I want us to make a wall-mounted pet treat camera for people who leave a dog at home all day. From the phone they watch the dog over Wi-Fi, also in the dark, talk to it and toss it a treat. Plan on 30,000 a year, at 30 dollars or less to build, wall adapter included.

The treats are dry and crunchy, any shape, up to 20 mm across. One tap gives two or three of them, 10 g at most, within four seconds of the command arriving. They should land at least 0.8 m from the wall with the unit hung 1.2 m up. It holds 0.35 litre or more, and does 20 tosses a day for five years. Nobody is home when it jams, so it has to try to free itself. Everything the food touches must be food grade. Owners refill it without tools, but the dog must not get it open. Big dogs will put their paws on top, so allow 150 N there. Keep it within 170 mm wide, 120 deep and 260 high, and under 1 kg empty without the adapter. It hangs on one 4 mm wall screw or gets strapped to a crate. Power is our stock adapter: 5 V, 2 A, 5.5 × 2.1 plug that takes 30 N to push in, 3.5 mm cord. The unit may draw 8.5 W.

We do final assembly ourselves, with presses, riveting, plastic welding and electrical test, and we have a small model shop. Our regular suppliers cover sheet metal, castings, turned parts, plastics and rubber moulding, wire forms, die cutting and populated circuit boards, so pick what suits.

# The design

**What one toss asks for**

Depths are measured forward from the wall, heights from the bottom.

1. **Speed and energy.** A fall of 1.2 m takes √(2 × 1.2 / 9.81) = 0.49 s, so 0.8 m needs 1.6 m/s. I aim for 2 m/s, or about 1 m. The thrower moves as well as the 10 g of treats, so I store 0.07 J, enough for 35 g at 2 m/s. The other load cases are a shot without treats, a jam, the 30 N plug push and 150 N of paws.

2. **A spring throws.** A solenoid would have to deliver 0.07 J over a 27 mm stroke, in about 27 ms. The whole adapter gives 10 W × 27 ms = 0.27 J in that time, so without a storage capacitor the solenoid would need 26% efficiency over a long stroke with everything else off. A spring can be loaded slowly.

3. **One motor portions and cocks.** A second motor would add its own driver, lead and mounting, and the 30 dollars speak against that. Both jobs therefore have to fit into one turn of one shaft.

**Two or three biscuits, not a stream**

4. **A drum with its axis front to back.** A flat disc under the hopper, with 30 mm pockets on both sides of a hub, would be about 80 mm across. A 35 mm motor under that hub would block part of each pocket's outlet. A drum lying along the throw can carry a face cam directly. It is 54 mm across and 33.5 long, with one 12 mL pocket.

5. **Closing the way past the drum.** The pocket's mouth spans 72°. An acetal comb follows the rising side for 100° at a gap of 1.4 mm, so the pocket never opens a path past it.

6. **Holding back the surplus.** A rigid scraper would trap biscuits against the pocket's lip. I use a 1 mm PET reed, 15° past the crown, with 44 mm free. Its root is 25.7 mm wide, so it gives about 3EI/L³ = 3 × 2800 × 2.1 / 44³ = 0.21 N/mm, and it yields in both directions. Behind it at least 26 mm is free beside the drum, so a 20 mm treat drops through. Two wire springs on the drum and cam stir the neck and pass through slots in the reed and grooves in the comb.

**Cocking and letting go**

7. **Cam and arm.** The ramp rises 13.5 mm over 325° of the turn and ends in a step. It lifts the arm's nose 11.5 mm at 53 mm below the pivots, which is 12.5° of swing and 27 mm at the striking lip. The drum has emptied into the chute before the step comes.

8. **Spring.** It pulls 1.9 N at rest and 4.1 N cocked over 23.2 mm: 3.0 × 0.0232 = 0.07 J. Its shear stress is 8 × 4.1 × 6.5 / (π × 0.5³) = 543 MPa before curvature correction, moderate for hard-drawn stainless wire. The loops see more, 16 × 4.1 × 6.5 / (π × 0.5³) = 1,086 MPa in bending, so their life has to be tested.

9. **Torque.** The nose presses with 4.1 × 107 / 53 = 8.3 N. At a dry friction of 0.3 and 26.5 mm radius, that is 0.07 N m. Thrust on the drum's collar adds about 0.02. Stirring may ask about 0.1 more, an estimate to be tested. A 35 mm geared stepper gives 0.2 N m running, which leaves almost no margin, and 0.3 at slow steps. It needs no encoder: steps are counted from a light barrier that sees the arm fall. On a jam the drum backs up 30 to 180°, but never past home, where the cam's step would meet the nose.

10. **Stopping the arm.** Two silicone pads, one over each chute wall, stop it square. I estimate up to 80 N and 50 N on them in an empty shot.

11. **Platform.** It is an arc of 123 mm about the pivots, with just over 1 mm under the lip. It runs out at 9°, so treats leave slightly upward.

**A case that dogs lean on and owners open**

12. **Two shells.** A hinged lid on top would put the paws on its hinge and give a nose an edge to lift. Instead, a white cover slides off forward after two buttons on opposite sides are pressed. A black inner body carries the load: the cover rests on its six top ribs after 0.3 mm, and ahead of them on its top after 1.2 mm. The fill opening between the ribs is 42 mm deep and 69 mm wide at the rear.

13. **Hanging.** Paws, unit and treats make about 161 N on one screw. Bearing in the keyhole is 161 / (4 × 2.2) = 18 MPa. Slots take straps for a crate. The jack faces up in a recess, and grooves lead the cord out.

**Eyes, voice and supply**

14. **Camera.** A bought 720p module does its own encoding, so a low-cost Wi-Fi controller can pass the video on. It looks 10° down. Infrared lamps sit behind a dark PC bezel, and a hood keeps their light from the lens.

15. **Leads.** Jack, motor, camera, lamps, sensor and speaker plug into the main board, and no lead crosses a moving joint. The foil antenna sits high in the right wall, behind plastic.

**Making**

- At 30,000 a year the 14 plastic shapes are injection moulded. Only the hopper's mould needs a slide; welding separate latches into the cover keeps slides out of the cover's.
- ABS: cover, latches, inner body, back, drum housing, motor plate, camera holder.
- Acetal, because it slides dry: drum, cam, comb, pivot caps.
- PP: hopper. PC: bezel. PA6-GF30: ejector arm, for low mass and stiffness.
- Die cut: PET reed, silicone pads, foam lens collar.
- Formed stainless wire: stirrers and ejector spring.
- FR4, placed and soldered: three boards.
- Bought: motor, camera, speaker, jack, antenna, light barrier, connectors, rivets, washers and 35 screws.

**Assembly and service**

1. Stack lamp board, inner body and camera holder on the bezel's peg and screw them together. Add camera, speaker and antenna.
2. Screw the motor to its plate. Join drum, cam and stirrers, and slip them onto the shaft.
3. Add comb, drum housing, pads and sensor.
4. Rivet the reed to the hopper and screw the hopper on.
5. Fit arm, caps, spring and main board.
6. Screw this mechanism into the inner body from the front and plug in the leads.
7. Fit the jack, plug it in and screw on the back.
8. Weld the latches into the cover and slide it on.

For service, the cover comes off by hand and four screws release the back. The power lead has a loop so the back can be laid aside.

**Check against the brief**

- Size: met, 152 × 107.5 × 233 mm over the buttons, of 170 × 120 × 260.
- Mass: met by estimate, 850 g of 1 kg.
- Capacity: met, about 0.4 L to the rim for 0.35.
- Four seconds: release comes 345 / 120 = 2.9 s after the start at 20 rpm. The motor has almost no torque to spare at that speed, so this is to be tested.
- Refill without tools: met.
- Wall screw, straps, plug and cord: met by size, with 4.5 mm keyhole slots, 3 mm strap slots, a 5.5 × 2.1 jack and 4.2 mm grooves. The 30 N plug push: to be tested.
- Two or three treats: missed for small ones. Even half filled with solid, the 12 mL pocket gives 6 / 0.52 = 11.5, so 11 whole balls of 10 mm. They need a drum of their own with a smaller pocket, as large treats need the large one, or the buyer's word that 10 g alone may count; neither is settled.
- 10 g, 0.8 m, five years (36,500 shots): to be tested.
- Treats to 20 mm: missed for round ones of 17 to 20 mm. They fit singly, but two may stall the drum: two of 20 mm need 40 mm, and the pocket is 33.5 long. Drum and pocket must grow by 7 mm, while the chute below narrows back to its present depth, so that small treats still land within the arm's stroke. This makes the case 114.5 mm deep, still within 120; the fuller pocket must then be weighed against the 10 g limit. Self-clearing is to be tested.
- Paws and dog-proof latches: to be tested.
- Food grade: to be confirmed by material certificates.
- 8.5 W: not shown yet. With every load at its limit at once, motor 5, camera 0.7, lamps 0.45, sound 1 and controller supply 2.5 would make 9.7 W, inside the adapter's 10 W but 1.2 W too much for the unit. While the motor is powered, the firmware, still to be written, must therefore mute the speaker and halve the lamps' power: 5 + 0.7 + 0.23 + 2.5 = 8.4 W, at the cost of the owner's voice and a dimmer night picture during a toss. That is only 1% below the limit, so the draw must still be measured with a cold motor, whose windings take the most current. Windings 2% under their nominal resistance already exceed it, so a switching 3.3 V regulator must replace the linear one, which saves about 0.6 W.
- Night view and speech: provided; quality to be tested.
- 30 dollars: not costed; to be priced before release, adapter included. One motor, no encoder and nearly slide-free moulds serve it.

Weak spots that stay open: nothing senses an empty hopper and the food path does not come out for washing, which the buyer must be asked about; the ramp runs dry, so its wear has to be tested; and the nylon arm swells into a small clearance, so its growth has to be worked out against the 0.3 mm beside each pivot cap.

Open points, not yet in the model that follows:

- Room for two large round treats: holds up release, because the drum, its housing and the case change with it. Still to be worked out are how the chute narrows without catching treats, and the stiffness of the wider reed.
- Portion of small treats: holds up release until the buyer chooses between a second drum and counting by 10 g alone.
- Switching 3.3 V regulator: holds up release of the main board, whose circuit changes with it.

design.py (build123d, millimetres) builds the pieces and their assembly, and ends with product, the parts list, where each made piece names the folder of its shop programs. Its other words: bodies: what moves as one, the first standing still; joins: how the copies of a body hold; joints: a tree, each at 0 in the pose drawn; after: joints that move first; holds_by: the pair that keeps a setting, or hand, or load; flexible: thin and springy; stops: copies that meet at the end of a range; followers: pushed along until they touch; springs: their two ends; cables: drawn only; order: each copy with the way it comes from, and how far; show: about six seconds of the product at work; stands: false if it is held, hung or bolted down; mounted: what a wall, door or bench holds; set: formed after fitting; comes_out: pulls right out; limbs: a latch, tab or flap that bends as part of its piece; carries: the load of its use; yearly: how many are made in a year; spec: the ratings, loads, sizes and flows of such a product; turn: leaves its place by turning; drives: what moves each axis; tools: tool points with their payload. Part 1 of 2:

FILE: design.py
"""Wall-mounted pet treat camera: one geared stepper meters the treats with a drum and cocks the arm that throws them."""

import math
from functools import cache

from build123d import *


# The pieces are drawn as they lie in their moulds: X to the right, Y up, Z (depth) forward from the back.

# Outer form
WIDTH, HEIGHT, DEPTH = 150, 233, 107.5
BOW_R, BOW_Y = 232, 105  # the front is one arc, deepest at this height
EDGE_R, DRAFT = 10, 2
SEAM = 10  # depth at which the cover meets the back housing
GAP = 0.3  # between mouldings that slide past each other
WALL, SHELL = 2, 2.2  # inner mouldings; cover and back housing

# Cover
SKIRT_Y, CHIN_Z, CHIN_R = 32.5, 70, 6  # the notch that bares the black base
SLOT_W, SLOT_Y, SLOT_R, SLOT_BEVEL, SLOT_BLEND = 111, (20, 46), 6, (4, 7), 0.8
LENS_Y, LENS_Z, LENS_TILT = 158.5, 89.5, 10
DISH_R, DISH_FLARE, DISH_BLEND = 23, 18, 1.5

# Cover latches: X along the side wall from the seam, Z outward from the cover's inner face
LATCH_Y = 49.5
BUTTON_X, BUTTON_W, BUTTON_R, BUTTON_TOP = (3, 23.5), 16, 4.5, 2.8
RIDGE_X, RIDGE_PITCH, RIDGES, RIDGE_R = 5.5, 3.8, 5, 0.9
LEAF_X, LEAF_W, LEAF_Z, ROOT_X = (-7.3, 56), 17, (-4.6, -2), 40
BARB_W, BARB_X, BARB_H = 12, -3.5, 1.7
LEDGE_Z, LEDGE_LEAD, LATCH_LEAD, LATCH_SWING = 7, 1.2, 28, 3

# Inner body
BODY_INSET, RIB_H = 3.4, 0.9
SIDE_RIB_Y, SIDE_RIB_END = (81, 142, 202), 50
TOP_RIB_X, TOP_RIB_END = (45, 53, 61), 35
FILL_W, FILL_END, FILL_R = 70, 52, 16
FLUTE_X, FLUTES_Y = 65, ((33.2, 64), (211, 219))  # side flutes for the latches and the case screws
CASE_SCREWS = [(side * 68.3, y) for side in (-1, 1) for y in (37, 215)]
OUTLET_X, OUTLET_Y, OUTLET_BEAD, BEAD_BLEND = (-55.5, -13.5), (20, 46.5), 2.6, 0.6
GRILLE, GRILLE_PITCH, GRILLE_RISE, GRILLE_HOLE, GRILLE_ROW = (17.5, 37.5), 5.1, 4.5, 3, 10
SPEAKER_Z, SPEAKER_SEAT, SPEAKER_SCREW_R = 82, (18, 19.8), 22.6
SEAT_Z = -4.5  # floor of the dish, along the lens axis

# Back housing
BACK_R, GROOVE, PANEL = 5, 4.2, 1.2
CORD_WAYS = [[(50, 190), (41, 190), (41, 117)], [(66, 117), (-65, 117), (-65, 63), (-28, 63), (-28, 23)],
             [(-80, 31), (-64, 31), (-64, 23), (64, 23), (64, 31), (80, 31)]]
CORD_EXIT_W = 20
PLUG_X, PLUG_Y, PLUG_DEEP, SHUT_DRAFT, JACK_Z = (47, 67), (136, 196), 18, 3, 12
HANGER_PANELS = [(25, 216, 226), (14, 184, 217), (24, 168, 185), (31, 152, 163), (36, 137, 147)]  # half width, from, to
STRAP_SLOTS = [(12, 188, 212), (29, 153.5, 161.5), (34, 138.5, 145.5)]
KEYHOLE_X, KEYHOLE_Y, KEYHOLE_ENTRY, KEYHOLE_SLOT = (-47, 0, 47), (211, 220), 10, 4.5  # for a 4 mm wall screw
HOOK_X, HOOK_Y, HOOK_W = 50, (123, 132), 11
TONGUE_PANEL, TONGUE, STRAP_SLOT = (28, 74, 113), (17, 83, 111), 3
TABS_Y = (100, 175)

# Drum and cam: Z forward from the cam's flange, the pocket toward +Y
DRUM_AT, DRUM_Z, DRUM_HOME = (-7, 86), 44.5, -135  # at home the comb covers the pocket
DRUM_R, DRUM_L, DRUM_WALL = 27, 33.5, 1.8
POCKET_AT, POCKET_R, POCKET_FLARE = 23, 13, 40  # 12 mL, and 72 degrees from lip to lip
RELIEF_R, RELIEF, RIDGE_ANGLES, RIDGE_L = 30, 1.2, (156, 168, 180, 192, 204), 17  # the ridged stretch
JOURNAL_D, JOURNAL_L, COLLAR_D, COLLAR_H = 12, 11, 15, 0.7
FRONT_POST, REAR_POST = (180, 23.5), (0, 2)  # angle and foot of the agitators' posts, on the drum and on the cam
NICHE_R, NICHE_FLARE, NICHE_ROOF = 6.5, 55, 9.7
POST_AT, POST_D, POST_H, POST_FOOT = 21, 4.4, 4.7, 4
DRUM_SCREWS, CAM_BOSS_H = [(-10, -13), (10, -13)], 6
FLANGE_R, FLANGE_T, HUB_D, HUB_END = 28, 2.5, 10, -10.3
RAMP_R, RAMP_LIFT, RAMP_EDGE = (25.2, 27.8), 13.5, 0.5  # the ramp runs outside the motor's ears
RAMP_FROM, RAMP_TO = 20, 345  # degrees of drum turn from home

# Agitator springs
WIRE, COIL_R, COIL_TURNS, COIL_PITCH, COIL_FOOT, WIRE_BEND = 0.6, 2.75, 5, 0.7, 0.5, 1.3
TAIL_L, TAIL_DOWN, LEG_L, EYE_L, CURL, CURL_L = 3.7, 3.3, 17.4, 1, 45, 2.1
TRACK_R, TRACK_W, TRACK_WALL = 41.2, 3, 1.6  # what reed and comb leave free for them

# Comb, which shrouds the drum's rising side: X across it, Y depth, Z out from the drum's axis
SHROUD_R, COMB_ANGLE, COMB_ENDS, COMB_TABS, COMB_TAB_W = 28.4, 60, (-41, 45), (-32, 32), 4

# Ejector arm: origin on the pivot axis, Z along the ram; its web hangs upright at rest
PIVOT_Y, PIVOT_Z, ARM_LEAN, ARM_SWING = 138, 38.5, 10, 13.5
PIVOT_X, PIVOT_D, PIVOT_PLAY = (-63.5, -30), 4, 0.2
CAP_W, CAP_SCREW = 5, 6
WEB, ARM_RIB, ARM_BACK = 2.4, 7.5, -28
ARM_LEG_X, ARM_LEG_Y, ARM_BAR_Y = -39, (-30, -68), (-85, -100)
RAM_X, RAM_TOP, RAM_HEEL, RAM_LIP, FACE_LEAN = (-55, -14), -97.8, -108, (11.5, -121.3), 3  # cocked, the face stands upright
NOSE_DOWN, NOSE_R, NOSE_TAIL = 53, 1.5, 5
SPRING_AT, SPRING_END_Z, SPRING_ROOM = (0.5, 31), 75, (4.6, 5.8)
SPRING_WIRE, SPRING_OD, SPRING_COILS, SPRING_FREE = 0.5, 7, 21, 24  # the free length is over the loops
STUD_D, STUD_HEAD = 3.4, 5.2  # for the spring's loops
PADS_AT, PAD_D, PAD_T, PAD_SQUEEZE, PAD_CUP = [(-55, 52), (-9.5, 43)], 8, 4, 0.4, (10.4, 1.5)  # one at each side of the ram, so that the arm stops square
FLAG_AT, FLAG = (25, -97.5), (1.8, 4, 8)

# Chassis
PLATE_Z, FRONT_Z, MOTOR_Z = DRUM_Z - WALL, 79, 31.5  # rear faces of the motor plate, the front wall and the motor's seat
PLATFORM_R, LAUNCH = 123, 9  # an arc about the pivots, which runs out straight at this slope
MOUTH_Y, MOUTH_Z, FRONT_LEAN_Y = 156, 72, (124, 143)  # the hopper sits on the mouth; the front wall leans back behind the camera
CHUTE_X = (-56.3, -12.7)
REED_ROOM = [(-42, MOUTH_Y - 1.8), (-64.5, 112), (-64.5, 77), (CHUTE_X[0], 65)]  # 26 or more off the drum, so that any treat drops past it
HALF_SCREWS, HALF_BOSS_H = [(-62.5, 124), (-60.7, 24), (-8.3, 24)], 10
MOUNT_SCREWS, MOUNT_Z = [(-49, 107), (14, 102), (-34, 57)], 90
WINDOW_TOP, WINDOW_PLAY, MOTOR_BOSS_H, WING_RIB = 40.6, 0.8, 9, (1.8, 4.2)
SEAT_R, TROUGH_Z = 24.1, 27.7  # the motor's seat, and the floor of the trough in which the ramp runs
PLATE_OUTLINE = [(-64.5, 11), (-4.5, 11), (-4.5, 30), (42, 30), (42, 68), (67.5, 68), (67.5, 128), (39.5, 128), (39.5, 143.5), (-20, 143.5), (-20, 162), (-42.5, 162), (-55.5, 149),
                 (-67, 149), (-67, 76), (-60.5, 67), (-60.5, 27.6), (-64.5, 27.6)]

# Hopper, by its inside, and reed
HOPPER_DRAFT, HOPPER_TOP, HOPPER_BEVEL, HOPPER_KNEE_R = 1, 227.2, 61, 12
HOPPER_X, HOPPER_BACK, HOPPER_SILL = (-57, 41), 12, 117.5
FLARE, FLARE_Y = 35, (173, 129)  # slope of the walls, and the heights at which the left and the right one begin it
HOPPER_SCREWS, GUSSET = [(-38, 158.2), (35, 139)], 4.2
REED_T, REED_LEAN, REED_CORNER = 1, 15, 1.2  # it points at the drum's axis
REED_R, REED_KNEE_R, REED_PLAY = (28.5, 84), (37.5, 57), 0.9  # from the drum's axis; off the walls
RIVET_R, RIVET_Z, RIVET_D, RIVET_HOLE = 78.5, (50.2, 66.2), 3, 3.1

# Camera: Z along the lens axis, from the foot of the bezel's dome
BEZEL_R, BEZEL_H, BEZEL_WALL = 22.5, 4.6, 1.5
HOOD_R, HOOD_FLAT_R, HOOD_FLAT_Z, LENS_D = 13, 7, 0.9, 9
HOLDER_R, HOLDER_T = 22.5, 1.8
RING_SCREW_R, LAMP_BOARD_R, LAMP_BOARD_T = 17.1, (13.3, 20.9), 1.0
KEY_ANGLE, KEY_D = 171, 2  # the bezel's peg, which clocks lamp board, inner body and holder
CAMERA_W, CAMERA_PITCH, CAMERA_Z, CAMERA_SOCKET_Y, BOARD_T = 32, 28, -10.5, 6, 1.6
LENS_BASE_D, LENS_BASE_Z, FOAM_D, FOAM_BORE, FOAM_T = 15, -3.3, 17, 8.7, 4

# Boards
MAIN_AT, MAIN_SIZE, MAIN_Z, MAIN_EDGE = (46, 98), (42, 60), 35.5, 3.5  # the sockets' solder tails clear the wing's ribs
MODULE_AT, MODULE_FEED = (0, 10.5), (6, 7, 3.2)  # the radio module, and its U.FL socket on it
SENSOR_AT, SENSOR_X, SENSOR_W, SENSOR_Z, SENSOR_PEG, SENSOR_SCREW = (FLAG_AT[0], 40), (-13, 24), 14, 52, -10, 11
SENSOR_LEAD_X, LAMP_LEAD_X, LAMP_LEAD_PITCH = 21, 17.5, 2.7  # where the leads are soldered in

# Connectors of the JST series XH (upright) and PH (lying, its mouth at the board's edge)
SERIES = {"XH": (2.5, 4.9, 5.75, 7, 9.8), "PH": (2, 3.9, 4.8, 6, 8)}  # pitch, length beyond the pins, thickness, depth, depth with the plug
SOCKET_WALL, SOCKET_FLOOR, PIN_D, PIN_OFF = 0.7, 1.5, 0.64, 0.5
SOCKETS = {"Power": ("XH", 2, (-16.5, 15.5), -90), "Motor": ("XH", 5, (16.5, 8.8), 90), "Camera": ("PH", 5, (-7, 23.5), 180), "Lamp": ("PH", 4, (6, 23.5), 180),
           "Speaker": ("PH", 2, (-7, -23.5), 0), "Sensor": ("PH", 3, (3, -23.5), 0)}  # series, ways, middle of the pins, turn
LEAD_BEHIND, LEAD_UNDER, LEAD_OVER = 12, 52, (45, 146)  # depth of the power lead's loop; where the speaker's and the lamps' leads pass the motor plate

# Bought parts
BIG, SMALL = 2.9, 2.2  # screws for plastics
PILOT, CLEAR, BOSS = {BIG: 2.3, SMALL: 1.75}, {BIG: 3.2, SMALL: 2.5}, {BIG: 5.8, SMALL: 4.6}
WASHER_HEAD = 8
MOTOR_D, MOTOR_L, GEARBOX_L, MOTOR_EARS, MOTOR_EAR, MOTOR_BOSS = 35, 27, 12, 42, (7, 0.8), 9
SHAFT_D, SHAFT_FLATS, SHAFT_L, SHAFT_PLAY = 5, 3, 12, 0.1  # 3 across two flats
SPEAKER_D, SPEAKER_H, SPEAKER_RIM, SPEAKER_RIM_H = 40, 5.5, 2.6, 0.7
SPEAKER_TRAY, SPEAKER_FLOOR, SPEAKER_CUP, SPEAKER_VENT, SPEAKER_TAGS = 3, 32.6, 17, 3.5, 3.4
BARRIER, BARRIER_SLOT = (13.4, 6.4, 10.8), (5, 8.2)
RIVET_HEAD, RIVET_BORE, RIVET_ROLL, RIVET_WASHER = 5.5, 2.1, 4.8, (3.2, 9, 0.8)
JACK_THREAD, JACK_PITCH, JACK_FLATS, JACK_NUT = 8, 0.75, 7.1, (10, 2)  # M8 x 0.75 neck of a socket for a 5.5 x 2.1 plug
ANTENNA, ANTENNA_AT = (10, 40, 0.3), (32, 180)

ON_BASE = (Align.CENTER, Align.CENTER, Align.MIN)
HANGING = (Align.CENTER, Align.CENTER, Align.MAX)


def tan(angle):
    return math.tan(math.radians(angle))


def polar(radius, angles, about=(0, 0)):
    return [(about[0] + radius * math.cos(math.radians(a)), about[1] + radius * math.sin(math.radians(a))) for a in angles]


LENS = Location((0, LENS_Y, LENS_Z), (LENS_TILT, 0, 0))
ARM = Location((0, PIVOT_Y, PIVOT_Z), (-ARM_LEAN, 0, 0))
WEB_FACE = Rot(ARM_LEAN, 0, 0)  # the front face of the arm's web, in the arm's frame
DRUM = Location((*DRUM_AT, DRUM_Z), (0, 0, DRUM_HOME))
JACK = Location((sum(PLUG_X) / 2, PLUG_Y[0] + JACK_Z * tan(SHUT_DRAFT), JACK_Z), (-90 - SHUT_DRAFT, 0, 0))
REED = Location((*DRUM_AT, 0), (0, 0, REED_LEAN)) * Location(Plane.ZY) * Pos(0, 0, -REED_T)
COMB_TURN = Location((*DRUM_AT, 0), (0, 0, COMB_ANGLE))
COMB = COMB_TURN * Location(Plane.XZ)
TRACKS_Z = [DRUM_Z + foot + COIL_FOOT + COIL_TURNS * COIL_PITCH for _, foot in (REAR_POST, FRONT_POST)]
RIVETS = [(z, RIVET_R) for z in RIVET_Z]
RING_SCREWS, RING_KEY = polar(RING_SCREW_R, (90, 210, 330)), polar(RING_SCREW_R, [KEY_ANGLE])
SPEAKER_SCREWS = polar(SPEAKER_SCREW_R, (90, 210, 330), GRILLE)
CAMERA_SCREWS, CAMERA_PEGS = ([(u * CAMERA_PITCH / 2, v * CAMERA_PITCH / 2) for u in (-1, 1)] for v in (1, -1))
MOTOR_SCREWS = polar(MOTOR_EARS / 2, (90, 270), DRUM_AT)
CAP_SCREWS = [(x, PIVOT_Y + side * CAP_SCREW) for x in PIVOT_X for side in (-1, 1)]
MAIN_HOLES = [(u * (MAIN_SIZE[0] / 2 - MAIN_EDGE), v * (MAIN_SIZE[1] / 2 - MAIN_EDGE)) for u in (-1, 1) for v in (-1, 1)]
MAIN_SCREWS = [(MAIN_AT[0] + x, MAIN_AT[1] + y) for x, y in MAIN_HOLES]
SPRING_Z = PIVOT_Z - (STUD_D + SPRING_WIRE) / 2
SPRING_FITTED = SPRING_END_Z - PIVOT_Z + STUD_D + SPRING_WIRE  # over the loops, round the far sides of both studs
BEZEL_FOOT = SEAT_Z + GAP  # the skirt stays clear, so that the bosses clamp the lamp board
SPEAKER_BOSS_Z = SPEAKER_Z - SPEAKER_RIM_H - 0.3  # 0.2 under the rim, so that the screws press the gasket
HOLDER_Z = SEAT_Z - WALL - HOLDER_T


def side_wall(side, inset, height):
    """A frame on a drafted side wall at the seam: X forward along the wall, Z outward."""
    lean = math.radians(DRAFT)
    return Location(Plane((side * (WIDTH / 2 - inset), height, SEAM), (-side * math.sin(lean), 0, math.cos(lean)), (side * math.cos(lean), 0, math.sin(lean))))


# Moulded features


def patch(x, y, radius=0):
    """A rectangle from x[0] to x[1] and from y[0] to y[1]."""
    with BuildSketch() as outline:
        with Locations((sum(x) / 2, sum(y) / 2)):
            Rectangle(abs(x[1] - x[0]), abs(y[1] - y[0]))
        if radius:
            fillet(outline.vertices(), radius)
    return outline.sketch


def strip(x, y, width):
    """A strip round the level or upright line from (x[0], y[0]) to (x[1], y[1])."""
    return patch((x[0] - width / 2, x[1] + width / 2), (y[0] - width / 2, y[1] + width / 2))


def discs(spots, diameter):
    with BuildSketch() as outline:
        with Locations(*spots):
            Circle(diameter / 2)
    return outline.sketch


def figure(points, radius=0):
    with BuildSketch() as outline:
        with BuildLine():
            Polyline(*points, close=True)
        make_face()
        if radius:
            fillet(outline.vertices(), radius)
    return outline.sketch


def grown(sketch, amount):
    with BuildSketch() as outline:
        for face in sketch.faces():
            add(Face(face.outer_wire().offset_2d(amount, kind=Kind.INTERSECTION)) if amount else face)
    return outline.sketch


def drafted(sketch, start, end, draft=1):
    """The sketch at depth start, extruded to depth end. It narrows on the way by the draft, or widens by a negative one."""
    if draft < 0:
        return drafted(grown(sketch, abs(end - start) * tan(-draft)), end, start, -draft)
    with BuildPart() as prism:
        extrude(sketch, abs(end - start), dir=(0, 0, 1), taper=draft)
        if end < start:
            mirror(about=Plane.XY, mode=Mode.REPLACE)
    return prism.part.moved(Pos(0, 0, start))


def across(sketch, x=(-WIDTH, WIDTH)):
    """A side view, drawn in depth and height, extruded from x[0] to x[1]."""
    with BuildPart() as prism:
        extrude(Plane.ZY.offset(-x[0]) * sketch, x[1] - x[0], dir=(1, 0, 0))
    return prism.part


def pilots(spots, screw, start, end):
    """Holes in which screws cut their thread, with a lead-in at start."""
    with BuildPart() as holes:
        add(drafted(discs(spots, PILOT[screw]), start, end, 0.6))
        add(drafted(discs(spots, PILOT[screw] + 0.6), start, start + math.copysign(0.4, end - start), 45))
    return holes.part


# Skin


@cache
def skin(inset):
    """The outer form, less inset all round."""
    half = WIDTH / 2 + SEAM * tan(DRAFT) - inset
    with BuildPart() as form:
        with BuildSketch():
            with Locations((0, HEIGHT / 2)):
                Rectangle(2 * half, HEIGHT - WIDTH + 2 * half)
        extrude(amount=DEPTH + 1, taper=DRAFT)
        with Locations((0, BOW_Y, DEPTH - BOW_R)):
            Cylinder(BOW_R - inset, 2 * WIDTH, rotation=(0, 90, 0), mode=Mode.INTERSECT)
        fillet([edge for edge in form.edges() if edge.center().Z > 1], EDGE_R - inset)
    return form.part


def dish(grow, floor):
    """The cone round the lens axis, from its floor outward."""
    radius = DISH_R + grow / math.cos(math.radians(DISH_FLARE))
    with BuildPart() as cone:
        with Locations(LENS * Pos(0, 0, floor)):
            Cone(radius + floor * tan(DISH_FLARE), radius + 40 * tan(DISH_FLARE), 40 - floor, rotation=(0, 0, 90), align=ON_BASE)
    return cone.part


def skirt_notch(inset):
    """Where the cover leaves the base bare."""
    top, chin = SKIRT_Y - inset, CHIN_Z - inset
    with BuildSketch() as side:
        Polygon((-SEAM, -20), (chin, -20), (chin, top - (chin - SEAM) * tan(DRAFT)), (-SEAM, top + 2 * SEAM * tan(DRAFT)), align=None)
        fillet(side.vertices().group_by(Axis.X)[-1].sort_by(Axis.Y)[-1], CHIN_R - inset)
    return across(side.sketch)


def behind(depth):
    return drafted(patch((-WIDTH, WIDTH), (-HEIGHT, 2 * HEIGHT)), -DEPTH, depth, 0)


def button_notches():
    half, end = BUTTON_W / 2 + GAP, SEAM + BUTTON_X[1] + GAP
    with BuildSketch() as side:
        Polygon((0, LATCH_Y - half - end * tan(1)), (end, LATCH_Y - half), (end, LATCH_Y + half), (0, LATCH_Y + half + end * tan(1)), align=None)
        fillet(side.vertices().group_by(Axis.X)[-1], BUTTON_R + GAP)
    return across(side.sketch)


# Housing


@cache
def make_cover():
    with BuildPart() as room:
        add(skin(SHELL))
        add(dish(SHELL, 0), mode=Mode.SUBTRACT)
        for side in (-1, 1):  # two ribs locate each latch's root
            for edge in (-1, 1):
                rib = patch((side * 66.5, side * WIDTH / 2), (LATCH_Y + edge * (LEAF_W / 2 - 0.15), LATCH_Y + edge * (LEAF_W / 2 + 1.65)))
                add(drafted(rib, DEPTH - 5, SEAM + ROOT_X + 4, 0.5), mode=Mode.SUBTRACT)
    with BuildPart() as cover:
        add(skin(0))
        add(dish(0, -6), mode=Mode.SUBTRACT)
        fillet(cover.edges(Select.LAST).filter_by(GeomType.BSPLINE), DISH_BLEND)
        with BuildSketch(Plane.XY.offset(CHIN_Z + 10)) as slot:
            half, (low, high), (wide, tall) = SLOT_W / 2, SLOT_Y, SLOT_BEVEL
            Polygon((-half, low), (half, low), (half, high - tall), (half - wide, high), (wide - half, high), (-half, high - tall), align=None)
            fillet(slot.vertices().group_by(Axis.Y)[0], SLOT_R)
            fillet(slot.vertices().filter_by_position(Axis.Y, high - tall - 1, high + 1), SLOT_R - 1)
        extrude(amount=30, mode=Mode.SUBTRACT)
        fillet([edge for edge in cover.edges(Select.LAST) if min(end.Z for end in edge.vertices()) > CHIN_Z + 11], SLOT_BLEND)
        add(room.part, mode=Mode.SUBTRACT)
        add([behind(SEAM + 0.1), skirt_notch(0), button_notches()], mode=Mode.SUBTRACT)
    return cover.part


@cache
def make_cover_latch():
    # A piece of its own, so that the cover's mould needs no slides
    inner, outer = LEAF_Z
    with BuildPart() as latch:
        add(drafted(patch((BUTTON_X[0] - 0.5, LEAF_X[1]), (-LEAF_W / 2, LEAF_W / 2), 1), inner, outer))
        with BuildPart():
            with BuildSketch(Plane.XZ):  # barb with its lead-in
                crest = outer + BARB_H
                Polygon((LEAF_X[0], inner), (BUTTON_X[0], inner), (BUTTON_X[0], outer), (BARB_X, outer), (BARB_X, crest), (LEAF_X[0] + BARB_H / tan(LATCH_LEAD), crest), (LEAF_X[0], outer), align=None)
            extrude(amount=BARB_W, both=True)
            add(drafted(patch((LEAF_X[0], BUTTON_X[1]), (-BARB_W / 2, BARB_W / 2)), inner, 0), mode=Mode.INTERSECT)
        for y in (-6, 0, 6):  # rails that are welded to the cover
            add(drafted(patch((ROOT_X, LEAF_X[1] - 1), (y - 0.8, y + 0.8)), outer, 0))
        with BuildSketch(mode=Mode.PRIVATE) as button:
            add(patch(BUTTON_X, (-BUTTON_W / 2, BUTTON_W / 2)))
            fillet(button.vertices().group_by(Axis.X)[-1], BUTTON_R)
        add(drafted(button.sketch, outer, BUTTON_TOP))
        for k in range(RIDGES):
            with Locations((RIDGE_X + k * RIDGE_PITCH, 0, BUTTON_TOP - 0.3)):
                Cylinder(RIDGE_R, BUTTON_W - (2 if k < RIDGES - 1 else 4), rotation=(90, 0, 0))
        add(drafted(grown(button.sketch, -1.8), inner, BUTTON_TOP - 1.8), mode=Mode.SUBTRACT)
    return latch.part


def flutes(grow):
    """Grooves along the inner body's sides, open to the front."""
    return [drafted(patch((side * (FLUTE_X - grow), side * WIDTH), (low - grow, high + grow)), SEAM + WALL - grow, DEPTH, -DRAFT)
            for side in (-1, 1) for low, high in FLUTES_Y]


def outlet(grow):
    return drafted(grown(patch(OUTLET_X, OUTLET_Y), grow), FRONT_Z + WALL + (0.1 if grow else -1), DEPTH, -1)


def wells(grow):
    """Wells in the inner body's front for the screws that hold the chassis."""
    return drafted(discs(MOUNT_SCREWS, 6.4 + 2 * grow), MOUNT_Z + WALL - grow, DEPTH, -1)


def body_form(inset, grow):
    """The inner body's outside, less inset, with its hollows widened by grow."""
    with BuildPart() as base:
        add(skin(inset))
        add(skirt_notch(GAP + inset), mode=Mode.INTERSECT)
    with BuildPart() as form:
        add([skin(BODY_INSET + inset), base.part])
        add([dish(BODY_INSET + grow, SEAT_Z - grow), wells(grow), *flutes(grow)], mode=Mode.SUBTRACT)
    return form.part


def fill_hole():
    with BuildPart() as hole:
        with BuildSketch(Plane.XZ.offset(-HEIGHT)) as plan:
            half = FILL_W / 2
            Polygon((-half, 0), (half, 0), (half - FILL_END * tan(3), FILL_END), (FILL_END * tan(3) - half, FILL_END), align=None)
            fillet(plan.vertices().group_by(Axis.Y)[-1], FILL_R)
        extrude(amount=EDGE_R)
    return hole.part


def grille_holes():
    """A hexagon of holes; those outside the speaker's seat are blind."""
    spots = [(GRILLE[0] + (k - (GRILLE_ROW - abs(row) - 1) / 2) * GRILLE_PITCH, GRILLE[1] + row * GRILLE_RISE) for row in range(-3, 4) for k in range(GRILLE_ROW - abs(row))]
    through = [spot for spot in spots if math.dist(spot, GRILLE) < SPEAKER_SEAT[0] - GRILLE_HOLE / 2 - GAP]
    with BuildPart() as holes:
        add(drafted(discs([spot for spot in spots if spot not in through], GRILLE_HOLE), SPEAKER_Z, DEPTH, 0))
        add(skin(BODY_INSET + 0.9), mode=Mode.SUBTRACT)
        add(drafted(discs(through, GRILLE_HOLE), SPEAKER_Z + 1, DEPTH, 0))
    return holes.part


@cache
def make_inner_body():
    with BuildPart() as speaker_seat:
        add(drafted(discs([GRILLE], 2 * SPEAKER_SEAT[1]), SPEAKER_Z, DEPTH, -0.5))
        add(drafted(discs([GRILLE], 2 * SPEAKER_SEAT[0]), SPEAKER_Z, DEPTH, 0.5), mode=Mode.SUBTRACT)
        add(drafted(discs(SPEAKER_SCREWS, BOSS[SMALL]), SPEAKER_BOSS_Z, DEPTH, -0.5))
        for angle in (90, 210, 330):
            with Locations(Location((*GRILLE, 0), (0, 0, angle))):
                add(drafted(patch((SPEAKER_SEAT[1] - 1, SPEAKER_SCREW_R - 1), (-1.2, 1.2)), SPEAKER_Z + GAP, DEPTH, -0.5))
    with BuildPart() as room:
        add(body_form(WALL, WALL))
        add([outlet(WALL - 0.2), speaker_seat.part], mode=Mode.SUBTRACT)
    with BuildPart() as ribs:  # the cover slides on them
        for y in SIDE_RIB_Y:
            add(drafted(patch((-WIDTH, WIDTH), (y - 1.1, y + 1.1)), 0, SIDE_RIB_END, 0.5))
        for x in (side * x for x in TOP_RIB_X for side in (-1, 1)):
            add(drafted(patch((x - 1, x + 1), (HEIGHT - 8, HEIGHT + 5)), 0, TOP_RIB_END, 0.5))
        add(skin(BODY_INSET - RIB_H), mode=Mode.INTERSECT)
    with BuildPart() as bead:  # round the outlet
        add(drafted(grown(patch(OUTLET_X, OUTLET_Y, 1), OUTLET_BEAD), FRONT_Z + WALL + 1, DEPTH))
        add(skin(BODY_INSET - RIB_H), mode=Mode.INTERSECT)
        fillet(bead.faces().sort_by(Axis.Z)[-1].edges(), BEAD_BLEND)
    with BuildPart() as body:
        add([body_form(0, 0), ribs.part, bead.part])
        add([room.part, behind(SEAM)], mode=Mode.SUBTRACT)
        add([outlet(0), fill_hole(), grille_holes()], mode=Mode.SUBTRACT)
        for side in (-1, 1):  # the latches' barbs pass here
            add(drafted(patch((side * (FLUTE_X + 0.5), side * WIDTH), (LATCH_Y - LEAF_W / 2 - 0.5, LATCH_Y + LEAF_W / 2 + 0.5)), 0, SEAM + 3, 0), mode=Mode.SUBTRACT)
        add(drafted(discs(CASE_SCREWS, CLEAR[BIG]), 0, SEAM + 3, 0), mode=Mode.SUBTRACT)
        add(drafted(discs(MOUNT_SCREWS, CLEAR[BIG]), MOUNT_Z - 1, MOUNT_Z + 3, 0), mode=Mode.SUBTRACT)
        add(pilots(SPEAKER_SCREWS, SMALL, SPEAKER_BOSS_Z, SPEAKER_Z + 6), mode=Mode.SUBTRACT)
        for spots, size in (([(0, 0)], 2 * HOOD_R + 0.6), (RING_SCREWS + CAMERA_SCREWS, CLEAR[BIG]), (RING_KEY, KEY_D + 0.6)):  # for the camera holder, its screws and the bezel's peg
            with Locations(*((LENS * Pos(x, y, SEAT_Z - WALL / 2)).position for x, y in spots)):
                Cylinder(size / 2, 12, mode=Mode.SUBTRACT)
        with Locations((LENS * Pos(RING_SCREW_R - 2, 0, SEAT_Z - WALL / 2)).position):  # for the lamp board's lead
            Box(11, 10, 12, mode=Mode.SUBTRACT)
    return body.part


def plug_recess(grow):
    return drafted(grown(patch(PLUG_X, PLUG_Y, 3), grow), 0, PLUG_DEEP + grow, SHUT_DRAFT)


def back_hollows(grow):
    """Cord grooves, hanger panels and the plug's recess, widened by grow."""
    half = GROOVE / 2 + grow
    with BuildSketch() as ways:
        for route in CORD_WAYS:
            for (x0, y0), (x1, y1) in zip(route, route[1:]):
                add(patch((min(x0, x1) - half, max(x0, x1) + half), (min(y0, y1) - half, max(y0, y1) + half)))
        add(patch((-CORD_EXIT_W / 2 - grow, CORD_EXIT_W / 2 + grow), (-5, CORD_WAYS[2][2][1])))
        fillet(ways.vertices(), 1.5)
    with BuildSketch() as panels:
        for wide, low, high in HANGER_PANELS:
            add(patch((-wide - grow, wide + grow), (low - grow, high + grow), 1.5))
        add(horseshoe(TONGUE_PANEL, grow))
        for side in (-1, 1):
            add(grown(patch((side * HOOK_X - HOOK_W / 2, side * HOOK_X + HOOK_W / 2), HOOK_Y, 2), grow))
    with BuildPart() as hollows:
        add([drafted(ways.sketch, 0, GROOVE + grow, 2), drafted(panels.sketch, 0, PANEL + grow, 0), plug_recess(grow)])
    return hollows.part


def horseshoe(size, grow):
    half, low, high = size
    with BuildSketch() as outline:
        add(patch((-half - grow, half + grow), (low - grow, high + grow)))
        fillet(outline.vertices().group_by(Axis.Y)[0], 0.8 * half + grow)
    return outline.sketch


def back_form(inset):
    with BuildPart() as form:
        add(drafted(patch((inset - WIDTH / 2, WIDTH / 2 - inset), (inset, HEIGHT - inset), EDGE_R - inset), SEAM, inset, DRAFT))
        fillet(form.edges().group_by(Axis.Z)[0], BACK_R - inset)
        add(back_hollows(inset), mode=Mode.SUBTRACT)
    return form.part


def latch_windows():
    """Behind each latch's ledge, so that the mould needs no slide."""
    return [drafted(patch((side * 67.5, side * (WIDTH / 2 - SHELL + GAP)), (LATCH_Y - BARB_W / 2 - 1, LATCH_Y + BARB_W / 2 + 1)), LEDGE_Z, -1, -SHUT_DRAFT) for side in (-1, 1)]


def jack_notch():
    """The jack slides into it from the front. Its sides hold the jack's two flats while the nut is tightened."""
    half = JACK_FLATS / 2 + 0.1
    with BuildPart() as notch:
        with BuildSketch(Plane(JACK)):
            Circle(JACK_THREAD / 2 + 0.1)
            Rectangle(2 * JACK_THREAD, 12, align=(Align.CENTER, Align.MAX))
            Polygon((-half, JACK_THREAD / 2 + 1), (-half - 0.2, -12), (half + 0.2, -12), (half, JACK_THREAD / 2 + 1), align=None, mode=Mode.INTERSECT)
        extrude(amount=-SHELL - 0.5)
        add(drafted(patch((sum(PLUG_X) / 2 - 5.3, sum(PLUG_X) / 2 + 5.3), (PLUG_Y[0] + PLUG_DEEP * tan(SHUT_DRAFT), PLUG_Y[0] + 3.4)), PLUG_DEEP - 0.1, PLUG_DEEP + SHELL, 0))
    return notch.part


@cache
def make_back_housing():
    rim = WIDTH / 2 - SHELL
    with BuildPart() as back:
        add(back_form(0))
        add(plug_recess(SHELL) - behind(SEAM - 1) - plug_recess(0))
        add(back_form(SHELL), mode=Mode.SUBTRACT)
        add(drafted(discs(CASE_SCREWS, BOSS[BIG]), SEAM, SHELL - 0.5, -0.5))
        for x, y in CASE_SCREWS:
            add(drafted(patch((x, math.copysign(rim + 0.5, x)), (y - 0.7, y + 0.7)), SEAM, SHELL - 0.3, -0.5))
        for side in (-1, 1):
            with BuildSketch(Plane.XZ.offset(-LATCH_Y)):  # ledge, with a lead-in for the barb
                edge = rim + LEAF_Z[1] + 0.2
                add(figure([(side * x, z) for x, z in ((edge, LEDGE_Z), (rim + 1, LEDGE_Z), (rim + 1, SEAM), (edge + LEDGE_LEAD, SEAM), (edge, SEAM - LEDGE_LEAD / tan(LATCH_LEAD)))]))
            extrude(amount=BARB_W / 2, both=True)
            for y in TABS_Y if side < 0 else TABS_Y[:1]:  # ribs on which the inner body's rim sits, with tabs that locate it
                add(drafted(patch((side * (rim - 6), side * (rim + 0.5)), (y - 0.7, y + 0.7)), SEAM, SHELL - 0.3, -0.5))
                add(drafted(patch((side * (rim - 6), side * (WIDTH / 2 - BODY_INSET - WALL - GAP)), (y - 0.7, y + 0.7)), SEAM, SEAM + 2.5, 8))
        add(drafted(patch((1.5 - FILL_W / 2, FILL_W / 2 - 1.5), (HOPPER_TOP + 0.6, HOPPER_TOP + 2)), SEAM + 1.5, SHELL - 0.5, -0.5))  # rear lip of the fill hole
        add(pilots(CASE_SCREWS, BIG, SEAM, 1.7), mode=Mode.SUBTRACT)
        with BuildSketch():
            for x in KEYHOLE_X:
                add(discs([(x, KEYHOLE_Y[0])], KEYHOLE_ENTRY))
                with Locations((x, sum(KEYHOLE_Y) / 2)):
                    SlotCenterToCenter(KEYHOLE_Y[1] - KEYHOLE_Y[0], KEYHOLE_SLOT, rotation=90)
            for x, low, high in [*STRAP_SLOTS, (HOOK_X, HOOK_Y[0] + 1.5, HOOK_Y[1] - 1.5)]:
                for side in (-1, 1):
                    add(patch((side * x - STRAP_SLOT / 2, side * x + STRAP_SLOT / 2), (low, high), 1))
            add(horseshoe(TONGUE, 0))
            add(horseshoe((*TONGUE[:2], TONGUE[2] + 2 * STRAP_SLOT), -STRAP_SLOT), mode=Mode.SUBTRACT)
        extrude(amount=SHELL + PANEL + 0.1, mode=Mode.SUBTRACT)
        add([*latch_windows(), jack_notch()], mode=Mode.SUBTRACT)
    return back.part


# Chassis


def mouth(depth):
    """Height of the face on which the hopper sits."""
    return MOUTH_Y - (depth - DRUM_Z) * tan(1)


def above_mouth():
    return across(figure([(0, mouth(0)), (WIDTH, mouth(WIDTH)), (WIDTH, 2 * HEIGHT), (0, 2 * HEIGHT)]))


def reed_x(height):
    """Where the reed's back lies at that height."""
    return DRUM_AT[0] - (height - DRUM_AT[1]) * tan(REED_LEAN)


def throat(grow):
    """The way of the treats from the front: throat, drum chamber, room behind the reed and chute, widened by grow."""
    x, y = DRUM_AT
    right, top, root = x + SHROUD_R, MOUTH_Y + 10, reed_x(MOUTH_Y) - GAP
    lip = (CHUTE_X[1], y - math.sqrt(SHROUD_R ** 2 - (x - CHUTE_X[1]) ** 2))
    with BuildSketch() as outline:
        with BuildLine():
            RadiusArc(lip, (right, y), -SHROUD_R)
            Polyline((right, y), (right, FLARE_Y[1]), (right + (top - FLARE_Y[1]) * tan(FLARE), top), (root, top), (root, REED_ROOM[0][1]), *REED_ROOM, (CHUTE_X[0], 0), (CHUTE_X[1], 0), lip)
        make_face()
    return grown(outline.sketch, grow)


def chamber(grow):
    """The way of the treats, from the hopper's mouth to the platform and the outlet, widened by grow."""
    front, neck, end, top = FRONT_Z + grow, MOUTH_Z + grow, FRONT_Z + 5, MOUTH_Y + 5
    arc = polar(PLATFORM_R + grow, (-90, LAUNCH / 2 - 90, LAUNCH - 90), (PIVOT_Z, PIVOT_Y))
    sill = arc[2][1] + (end - arc[2][0]) * tan(LAUNCH)
    with BuildSketch() as side:
        with BuildLine():
            ThreePointArc(*arc)
            Polyline(arc[2], (end, sill), (end, OUTLET_Y[1]), (front, OUTLET_Y[1]), (front, FRONT_LEAN_Y[0]), (neck, FRONT_LEAN_Y[1]), (neck, top), (PIVOT_Z, top), arc[0])
        make_face()
    with BuildPart() as room:
        add(drafted(throat(grow), DRUM_Z, end, 0.6))
        add(across(side.sketch), mode=Mode.INTERSECT)
    return room.part


def comb_room():
    """Where the comb stands in for the housing's wall."""
    return drafted(patch((COMB_ENDS[0] - 0.5, COMB_ENDS[1] + 0.5), (-2 * SHROUD_R, 0)), DRUM_Z, FRONT_Z, 0.6).moved(COMB_TURN)


def comb_seats(grow, depth):
    """The comb's two tabs, widened by grow, through the wall that starts at that depth."""
    with BuildSketch() as strips:
        for middle in COMB_TABS:
            add(patch((middle - COMB_TAB_W / 2, middle + COMB_TAB_W / 2), (-2 * SHROUD_R, 0)).moved(COMB_TURN))
        add(throat(WALL), mode=Mode.INTERSECT)
        add(throat(0), mode=Mode.SUBTRACT)
    return drafted(grown(strips.sketch, grow), depth, depth + WALL, 0)


def journal_bore():
    with BuildPart() as bore:
        add(drafted(discs([DRUM_AT], JOURNAL_D + GAP), FRONT_Z, DRUM_Z + DRUM_L + JOURNAL_L, 0.5))
        add(drafted(discs([DRUM_AT], JOURNAL_D + GAP + 1), FRONT_Z, FRONT_Z + 0.6, 45))
    return bore.part


def half_pilots():
    return pilots(HALF_SCREWS + HOPPER_SCREWS, BIG, DRUM_Z, DRUM_Z + HALF_BOSS_H)


@cache
def make_drum_housing():
    front, (x, y) = FRONT_Z + WALL, HOPPER_SCREWS[1]
    with BuildPart() as housing:
        add(chamber(WALL))
        add(behind(front), mode=Mode.INTERSECT)
        add([above_mouth(), comb_room()], mode=Mode.SUBTRACT)
        add(comb_seats(WALL, FRONT_Z))
        add(drafted(discs(HALF_SCREWS + HOPPER_SCREWS, BOSS[BIG]), DRUM_Z, DRUM_Z + HALF_BOSS_H))
        add(drafted(patch((x - BOSS[BIG] - WALL, x), (y - 1, y + 2.4)), DRUM_Z, DRUM_Z + HALF_BOSS_H))  # ties that boss to the wall
        add(drafted(discs(MOUNT_SCREWS, BOSS[BIG]), MOUNT_Z, front, -0.5))
        add(drafted(discs([DRUM_AT], JOURNAL_D + 2 * WALL + 0.4), front, DRUM_Z + DRUM_L + JOURNAL_L))
        add([chamber(0), journal_bore(), comb_seats(GAP / 2, FRONT_Z)], mode=Mode.SUBTRACT)
        add([half_pilots(), pilots(MOUNT_SCREWS, BIG, MOUNT_Z, front)], mode=Mode.SUBTRACT)
    return housing.part


def cam_room(grow):
    """The inside of the cup round the cam: a trough for the ramp, and in its middle the motor's seat."""
    rim, seat, floor = SHROUD_R + grow, MOTOR_Z + WALL - grow, TROUGH_Z - grow
    with BuildPart() as room:
        with BuildSketch(Plane.XZ):
            add(figure([(0, seat), (SEAT_R - grow, seat), (SEAT_R - grow + 0.1, floor), (rim - 0.2, floor), (rim, DRUM_Z), (0, DRUM_Z)]))
        revolve(axis=Axis.Z)
    return room.part.moved(Pos(*DRUM_AT))


def spring_stud(length):
    """Hangs along -Y. The spring's loop goes over its head, and lies in the groove between head and collar, at the origin."""
    neck, head = STUD_D / 2, STUD_HEAD / 2
    with BuildPart() as stud:
        with BuildSketch():
            with BuildLine():
                Polyline((0, -3), (0, length), (neck, length), (neck, 2.2), (head, 1.6), (head, 1), (neck, 0.4), (neck, -0.4), (head, -1), (head, -1.5))
                TangentArc((0, -3), (head, -1.5), tangent=(1, 0))
            make_face()
        revolve(axis=Axis.Y)
    return stud.part


def spring_room():
    """Open below, so that the spring is stretched and put on both studs from there."""
    (x, y), (half, high) = SPRING_AT, SPRING_ROOM
    return drafted(patch((x - half, x + half), (y - 5, y + high)), PLATE_Z, SPRING_END_Z, 0.6)


@cache
def make_motor_plate():
    peg, post = [(SENSOR_AT[0] + SENSOR_PEG, SENSOR_AT[1])], [(SENSOR_AT[0] + SENSOR_SCREW, SENSOR_AT[1])]
    (x, y), (half, high) = SPRING_AT, SPRING_ROOM
    with BuildSketch() as outline:
        add(hopper_front(WALL + GAP))
        add(patch((-WIDTH, WIDTH), (HOPPER_SILL - GAP, HEIGHT)), mode=Mode.INTERSECT)
    with BuildSketch() as openings:
        window = (RAM_X[0] - WINDOW_PLAY, RAM_X[1] + WINDOW_PLAY)  # the cocked ram fills it
        add([patch(window, (PIVOT_Y - PLATFORM_R, WINDOW_TOP), 3), patch(window, (PIVOT_Y - PLATFORM_R, WINDOW_TOP - 5))])
        add([outline.sketch, discs(HALF_SCREWS + HOPPER_SCREWS, CLEAR[BIG])])
        with Locations(SENSOR_AT):
            RectangleRounded(BARRIER[0] + 1, BARRIER[1] + 1.4, 0.5)
    with BuildPart() as plate:
        add([drafted(figure(PLATE_OUTLINE, 1.5), PLATE_Z, DRUM_Z, 0), cam_room(WALL)])
        add(drafted(discs(MAIN_SCREWS, BOSS[BIG]), MAIN_Z, PLATE_Z, -1))
        (left, low), (right, top) = MAIN_SCREWS[0], MAIN_SCREWS[-1]
        for xs, ys in (((DRUM_AT[0], right), (low, low)), ((left, right), (top, top)), ((left, left), (low, top)), ((right, right), (low, top))):
            add(drafted(strip(xs, ys, WING_RIB[0]), PLATE_Z, PLATE_Z - WING_RIB[1]))  # stiffens the board's wing
        add([cam_room(0), drafted(openings.sketch, PLATE_Z, DRUM_Z, 0), comb_seats(GAP / 2, PLATE_Z)], mode=Mode.SUBTRACT)
        add(drafted(patch((ARM_LEG_X, DRUM_AT[0] - SEAT_R + WALL + 0.5), (DRUM_AT[1] - 5, DRUM_AT[1] + 5)), PLATE_Z, TROUGH_Z - WALL, -1), mode=Mode.SUBTRACT)  # for the arm's nose
        with BuildSketch(Plane.XY.offset(MOTOR_Z)):  # for the motor's ears
            with Locations(DRUM_AT):
                Rectangle(MOTOR_EAR[0] + 1, MOTOR_EARS + MOTOR_EAR[0] + 1)
        extrude(amount=TROUGH_Z - WALL - MOTOR_Z, taper=-1, mode=Mode.SUBTRACT)
        add(drafted(discs(MOTOR_SCREWS, BOSS[BIG]), MOTOR_Z + WALL, MOTOR_Z + MOTOR_BOSS_H))
        add(drafted(discs(CAP_SCREWS, BOSS[SMALL]), PIVOT_Z, PLATE_Z, -0.5))
        for pivot in PIVOT_X:
            add(drafted(patch((pivot - 1.2, pivot + 1.2), (PIVOT_Y - CAP_SCREW, PIVOT_Y + CAP_SCREW)), PIVOT_Z, PLATE_Z, -0.5))
        with Locations((0, PIVOT_Y, PIVOT_Z)):
            Cylinder((PIVOT_D + PIVOT_PLAY) / 2, 2 * WIDTH, rotation=(0, 90, 0), mode=Mode.SUBTRACT)
        add([drafted(discs(post, BOSS[SMALL]), SENSOR_Z, DRUM_Z, -1), drafted(discs(peg, 3.4), SENSOR_Z, DRUM_Z, -1)])
        add(drafted(discs(peg, 2), SENSOR_Z, SENSOR_Z + 2.5, 3))
        add(drafted(discs(PADS_AT, PAD_CUP[0]), PLATE_Z, PLATE_Z - PAD_CUP[1]))  # hold the stop pads, over the chute's two walls
        add(drafted(discs(PADS_AT, PAD_D - PAD_SQUEEZE), PLATE_Z, PLATE_Z - PAD_CUP[1], 0), mode=Mode.SUBTRACT)
        add(drafted(patch((x - half - 1.8, x + half + 1.8), (y, y + high + 1.8)), DRUM_Z, SPRING_END_Z, 0.6))  # a channel carries the spring's front stud
        add(spring_room(), mode=Mode.SUBTRACT)
        with Locations((x, y, SPRING_END_Z)):
            add(spring_stud(high + 1.2))
        add(drafted(discs([DRUM_AT], MOTOR_BOSS + 0.2), MOTOR_Z, MOTOR_Z + WALL, 0), mode=Mode.SUBTRACT)
        add([pilots(MOTOR_SCREWS, BIG, MOTOR_Z, PLATE_Z), pilots(MAIN_SCREWS, BIG, MAIN_Z, DRUM_Z)], mode=Mode.SUBTRACT)
        add([pilots(CAP_SCREWS, SMALL, PIVOT_Z, DRUM_Z - 0.9), pilots(post, SMALL, SENSOR_Z, DRUM_Z)], mode=Mode.SUBTRACT)
    return plate.part


def comb_face(grow):
    """All that lies on the treats' side of the comb, widened by grow, in the comb's frame."""
    return drafted(throat(grow), 0, DEPTH, 0).moved(COMB.inverse())


def comb_tracks(grow):
    """The two grooves in which the agitators pass the comb, widened by grow."""
    with BuildPart() as tracks:
        for z in TRACKS_Z:
            add(drafted(patch((-WIDTH, WIDTH), (z - TRACK_W / 2 - grow, z + TRACK_W / 2 + grow)), TRACK_R + WALL, 0, -0.6))
        Cylinder(TRACK_R + grow, 2 * DEPTH, rotation=(90, 0, 0), mode=Mode.INTERSECT)
    return tracks.part


@cache
def make_comb():
    """Follows the drum for 100 degrees, which is more than the pocket's mouth, so the pocket never opens a way past it"""
    with BuildSketch() as outline:
        add(patch(COMB_ENDS, (DRUM_Z + 0.1, FRONT_Z - 0.1)))
        for middle in COMB_TABS:
            add(patch((middle - COMB_TAB_W / 2, middle + COMB_TAB_W / 2), (PLATE_Z + 0.1, FRONT_Z + WALL - 0.1), 0.8))
    with BuildPart() as comb:
        add([comb_face(WALL), comb_tracks(TRACK_WALL)])
        add([comb_face(0), comb_tracks(0)], mode=Mode.SUBTRACT)
        add(drafted(outline.sketch, 5, TRACK_R + WALL, 0.6), mode=Mode.INTERSECT)
    return comb.part


# Hopper


def hopper_view(corners, grow):
    """Runs on past both rims."""
    with BuildSketch() as view:
        add(figure(corners))
        fillet(view.vertices().filter_by_position(Axis.Y, HOPPER_SILL, HEIGHT), HOPPER_KNEE_R)
    return grown(view.sketch, grow)


def hopper_front(grow):
    low, high, lean = HOPPER_SILL - 10, HEIGHT + 5, tan(HOPPER_DRAFT)
    necks = (reed_x(FLARE_Y[0]), DRUM_AT[0] + SHROUD_R)
    feet = (reed_x(low), necks[1] - (FLARE_Y[1] - low) * lean)
    walls = []
    for side, foot, neck, start, wide in zip((-1, 1), feet, necks, FLARE_Y, HOPPER_X):
        knee = start + abs(wide - neck) / tan(FLARE)
        walls.append([(foot, low), (neck, start), (wide, knee), (wide + side * (high - knee) * lean, high)])
    return hopper_view(walls[1] + walls[0][::-1], grow)


def hopper_form(grow):
    """The funnel's inside, widened by grow."""
    low, high, lean = HOPPER_SILL - 10, HEIGHT + 5, tan(HOPPER_DRAFT)
    knee = HOPPER_SILL + (DRUM_Z - 0.8 - HOPPER_BACK) / tan(FLARE) + 1.5
    rear = [(HOPPER_BACK + (knee - low) * tan(FLARE), low), (HOPPER_BACK, knee), (HOPPER_BACK - (high - knee) * lean, high)]
    front = [(MOUTH_Z + (y - MOUTH_Y) * lean, y) for y in (low, high)]
    with BuildPart() as form:
        add(drafted(hopper_front(grow), 0, DEPTH, 0))
        add(across(hopper_view(front + rear[::-1], grow)), mode=Mode.INTERSECT)
    return form.part


def over_hopper():
    """Above the hopper's upper rim, which follows the inner body's top and front."""
    rear, knee = ((z, HOPPER_TOP - (z - SEAM) * tan(DRAFT)) for z in (-DEPTH, HOPPER_BEVEL))
    return across(figure([rear, knee, (DEPTH, knee[1] - (DEPTH - HOPPER_BEVEL)), (DEPTH, 2 * HEIGHT), (-DEPTH, 2 * HEIGHT)]))


def under_hopper():
    """Under the hopper's lower rim, which sits on the housing's mouth and reaches down behind it, in a notch of the motor plate."""
    edge = DRUM_Z - 0.1
    foot = edge - (MOUTH_Y - HOPPER_SILL) * tan(0.6)
    return across(figure([(0, HOPPER_SILL), (foot, HOPPER_SILL), (edge, mouth(edge)), (WIDTH, mouth(WIDTH)), (WIDTH, 0), (0, 0)]))


def rivet_holes():
    """They are cored level through the leaning wall, and so are a little higher than wide."""
    spots = [(REED * Pos(z, radius, REED_T + WALL / 2)).position for z, radius in RIVETS]
    with BuildSketch() as holes:
        with Locations(*((spot.Z, spot.Y) for spot in spots)):
            SlotCenterToCenter(WALL * tan(REED_LEAN), RIVET_HOLE, rotation=90)
    return across(holes.sketch, (spots[0].X - 3, spots[0].X + 3))


@cache
def make_hopper():
    with BuildPart() as hopper:
        add(hopper_form(WALL))
        for x, y in HOPPER_SCREWS:  # gussets, slotted for their screws
            edge, low, high = x + math.copysign(GUSSET, x), y - GUSSET, y + 45
            with BuildPart():
                under, over = ((end - y) * tan(0.5) for end in (low, high))
                add(across(figure([(PLATE_Z - WALL - under, low), (PLATE_Z + under, low), (PLATE_Z + over, high), (PLATE_Z - WALL - over, high)])))
                add(drafted(figure([(0, low), (edge, low), (edge + math.copysign(0.5, x), high), (0, high)]), 0, DEPTH, 0), mode=Mode.INTERSECT)
                with BuildSketch():
                    add([discs([(x, y)], CLEAR[BIG]), figure([(x - 1.6, y), (x - 1.8, y - 8), (x + 1.8, y - 8), (x + 1.6, y)])])
                extrude(amount=DEPTH, mode=Mode.SUBTRACT)
        add(hopper_form(0), mode=Mode.SUBTRACT)
        add([under_hopper(), over_hopper(), rivet_holes()], mode=Mode.SUBTRACT)
    return hopper.part

def reed_outline():
    """X is depth, Y the distance from the drum's axis. The agitators pass through the two slots, either way, without touching."""
    (tip, top), rear, front, neck = REED_R, DRUM_Z + REED_PLAY, FRONT_Z - REED_PLAY, MOUTH_Z - REED_PLAY
    slots = [(z + side * TRACK_W / 2, radius) for z in TRACKS_Z for side, radius in ((-1, tip), (-1, TRACK_R), (1, TRACK_R), (1, tip))]
    return [(rear, tip), *slots, (front, tip), (front, REED_KNEE_R[0]), (neck, REED_KNEE_R[1]), (neck, top), (rear, top)]


@cache
def make_reed():
    with BuildPart() as reed:
        with BuildSketch():
            add(figure(reed_outline(), REED_CORNER))
            add(discs(RIVETS, RIVET_HOLE), mode=Mode.SUBTRACT)
        extrude(amount=REED_T)
    return reed.part


# Drum


def scoop(angle, centre, radius, flare):
    """A round-bottomed V that opens outward at that angle."""
    apex, far = centre - radius / math.sin(math.radians(flare)), 2 * DRUM_R
    with BuildSketch() as outline:
        Polygon((apex, 0), (far, (apex - far) * tan(flare)), (far, (far - apex) * tan(flare)), align=None)
        fillet(outline.vertices().sort_by(Axis.X)[0], radius)
    return outline.sketch.rotate(Axis.Z, angle)


def niche(post, grow=0):
    """Round an agitator's post, flared so that its leg can fold away either way."""
    return scoop(post[0], POST_AT, NICHE_R + grow, NICHE_FLARE)


def drum_blank(inset):
    with BuildPart() as blank:
        add(drafted(discs([(0, 0)], 2 * (DRUM_R - inset)), 0, DRUM_L - inset, 0.6))
        add(drafted(discs([(RELIEF_R - DRUM_R + RELIEF, 0)], 2 * (RELIEF_R - inset)), 0, DRUM_L - inset, 0.6), mode=Mode.INTERSECT)
    return blank.part


def drum_form(inset):
    """The drum with its pocket, its front niche and its screw wells, less inset all round."""
    with BuildPart() as form:
        add(drum_blank(inset))
        add(drafted(scoop(90, POCKET_AT, POCKET_R + inset, POCKET_FLARE), 0, DRUM_L, -0.6), mode=Mode.SUBTRACT)
        add(drafted(niche(FRONT_POST, inset), FRONT_POST[1] - inset, DRUM_L, -1), mode=Mode.SUBTRACT)
        add(drafted(discs(DRUM_SCREWS, 4.8 + 2 * inset), CAM_BOSS_H + DRUM_WALL - inset, DRUM_L, -0.6), mode=Mode.SUBTRACT)
    return form.part


def drum_hollow(inset):
    """What the drum's walls leave free, up to the walls round the rear niche."""
    return drum_form(inset) - drafted(niche(REAR_POST, inset), 0, DRUM_L, -0.6)


def rear_niche():
    with BuildPart() as room:
        add(drafted(niche(REAR_POST), 0, NICHE_ROOF))
        add(drum_blank(-0.5), mode=Mode.INTERSECT)
    return room.part


def post_holes(post):
    """The pilot in an agitator's post, and the hole that takes its tail."""
    angle, foot = post
    with BuildPart() as holes:
        add(pilots([(POST_AT, 0)], SMALL, foot + POST_H, foot - POST_FOOT + 1.2))
        add(drafted(discs([(POST_AT - TAIL_L - WIRE_BEND, COIL_R)], 1), foot + 0.1, foot - POST_FOOT - 1, 0))
    return holes.part.rotate(Axis.Z, angle)


@cache
def make_drum():
    end, (turn, foot) = DRUM_L + JOURNAL_L, FRONT_POST
    with BuildSketch() as well:  # cores the drum over the rear niche
        add(niche(REAR_POST))
        Circle(DRUM_R - DRUM_WALL - 0.5, mode=Mode.INTERSECT)
        fillet([well.vertices().sort_by(Axis.Y)[k] for k in (0, -1)], 1)
    with BuildPart() as drum:
        add(drum_form(0))
        add(drafted(well.sketch, NICHE_ROOF + DRUM_WALL, DRUM_L, -0.6), mode=Mode.SUBTRACT)
        for angle in RIDGE_ANGLES:
            ridge = polar(DRUM_R, (angle - 1.2, angle + 1.2)) + polar(DRUM_R - RELIEF - 1, (angle + 5, angle - 5))
            add(drafted(figure(ridge), 0, RIDGE_L, 0.7))
        with BuildSketch(Plane.XZ):  # thrust collar and journal
            root, tip, face = JOURNAL_D / 2, JOURNAL_D / 2 - JOURNAL_L * tan(0.5), DRUM_L + COLLAR_H
            add(figure([(0, DRUM_L - 1), (COLLAR_D / 2, DRUM_L - 1), (COLLAR_D / 2, face), (root, face), (tip, end - 0.6), (tip - 0.6, end), (0, end)]))
        revolve(axis=Axis.Z)
        add([drum_hollow(DRUM_WALL), rear_niche(), drafted(discs([(0, 0)], JOURNAL_D - 2 * DRUM_WALL), DRUM_L - DRUM_WALL, end - DRUM_WALL)], mode=Mode.SUBTRACT)
        add(drafted(discs(polar(POST_AT, [turn]), POST_D), foot, foot + POST_H))
        add(drafted(discs(polar(POST_AT, [turn]) + polar(POST_AT + 1.5, [turn]), POST_D), foot - DRUM_WALL, foot - POST_FOOT))
        add([post_holes(FRONT_POST), drafted(discs(DRUM_SCREWS, CLEAR[SMALL]), 0, DRUM_L, 0)], mode=Mode.SUBTRACT)
    return drum.part


def shaft_section(play=0):
    with BuildSketch() as section:
        Circle((SHAFT_D + play) / 2)
        Rectangle(2 * SHAFT_D, SHAFT_FLATS + play, mode=Mode.INTERSECT)
    return section.sketch


@cache
def make_cam():
    inner, outer = RAMP_R
    turn, foot = REAR_POST
    with BuildPart() as ramp:  # rises as a quarter sine wave under the nose, which lies to the left of the axis, and ends in a step
        for k in range(-1, 31):
            angle, top = RAMP_FROM + (RAMP_TO - RAMP_FROM) * k / 30, FLANGE_T + RAMP_LIFT * math.sin(k / 30 * math.pi / 2)
            lean = (top - 1) * tan(0.6)
            with BuildSketch(Plane.XZ.rotated((0, 0, 180 - DRUM_HOME - angle))):
                Polygon((inner - 0.1, -1), (inner - 0.1 + lean, -top), (outer + 0.1 - lean, -top), (outer + 0.1, -1), align=None)
        loft()
        fillet(ramp.edges().sort_by(Axis.Z)[0], RAMP_EDGE)
    with BuildPart() as cam:
        Cylinder(FLANGE_R, FLANGE_T, align=HANGING)
        add([ramp.part, drafted(discs([(0, 0)], HUB_D), -FLANGE_T, HUB_END)])
        add(drafted(discs(DRUM_SCREWS, BOSS[SMALL]), CAM_BOSS_H, 0, -1))
        with BuildSketch():  # spigot that centres the drum
            Circle(DRUM_R - DRUM_WALL - 0.15)
            Circle(DRUM_R - DRUM_WALL - 1.75, mode=Mode.SUBTRACT)
            add(patch((-4, 15), (-DRUM_R, -DRUM_R / 2)), mode=Mode.INTERSECT)
        extrude(amount=2)
        post = polar(POST_AT, [turn])
        add([drafted(discs(post, 2 * COIL_R + WIRE), 0, foot), drafted(discs(post, POST_D), foot, foot + POST_H)])
        add([pilots(DRUM_SCREWS, SMALL, CAM_BOSS_H, 0), post_holes(REAR_POST), drafted(shaft_section(SHAFT_PLAY), 0, HUB_END, -0.6)], mode=Mode.SUBTRACT)
        add(drafted(shaft_section(1.1), HUB_END, HUB_END + 0.5, 45), mode=Mode.SUBTRACT)
    return cam.part


def agitator_path():
    """The coil lies round Z. The tail goes down into its hole; the leg points along +X and curls back to a closed eye, which hides the cut end."""
    way, down = Vector(1, 0, 0), Vector(0, 0, -1)
    with BuildLine() as path:
        turns = Helix(COIL_PITCH, COIL_TURNS * COIL_PITCH, COIL_R, lefthand=True, mode=Mode.PRIVATE).moved(Location((0, 0, COIL_FOOT), (0, 0, 90)))
        knee = turns @ 0 - way * TAIL_L
        heel = knee + (down - way) * WIRE_BEND
        Line(heel + down * TAIL_DOWN, heel)
        TangentArc(knee, heel, tangent=-way)
        Line(knee, turns @ 0)
        add(turns)
        leg = Line(turns @ 1, turns @ 1 + way * LEG_L)
        eye = TangentArc(leg @ 1, leg @ 1 - Vector(0, 2 * WIRE_BEND, 0), tangent=way)
        back = Line(eye @ 1, eye @ 1 - way * EYE_L)
        curl = TangentArc(back @ 1, back @ 1 + Vector(*polar(WIRE_BEND, [270 - CURL], (0, WIRE_BEND))), tangent=-way)
        Line(curl @ 1, curl @ 1 + (curl % 1) * CURL_L)
    return Wire(path.edges())


@cache
def make_agitator_spring():
    path = agitator_path()
    with BuildPart() as spring:
        with BuildSketch(Plane(path @ 0, z_dir=path % 0)):
            Circle(WIRE / 2)
        sweep(path=path)
    return spring.part
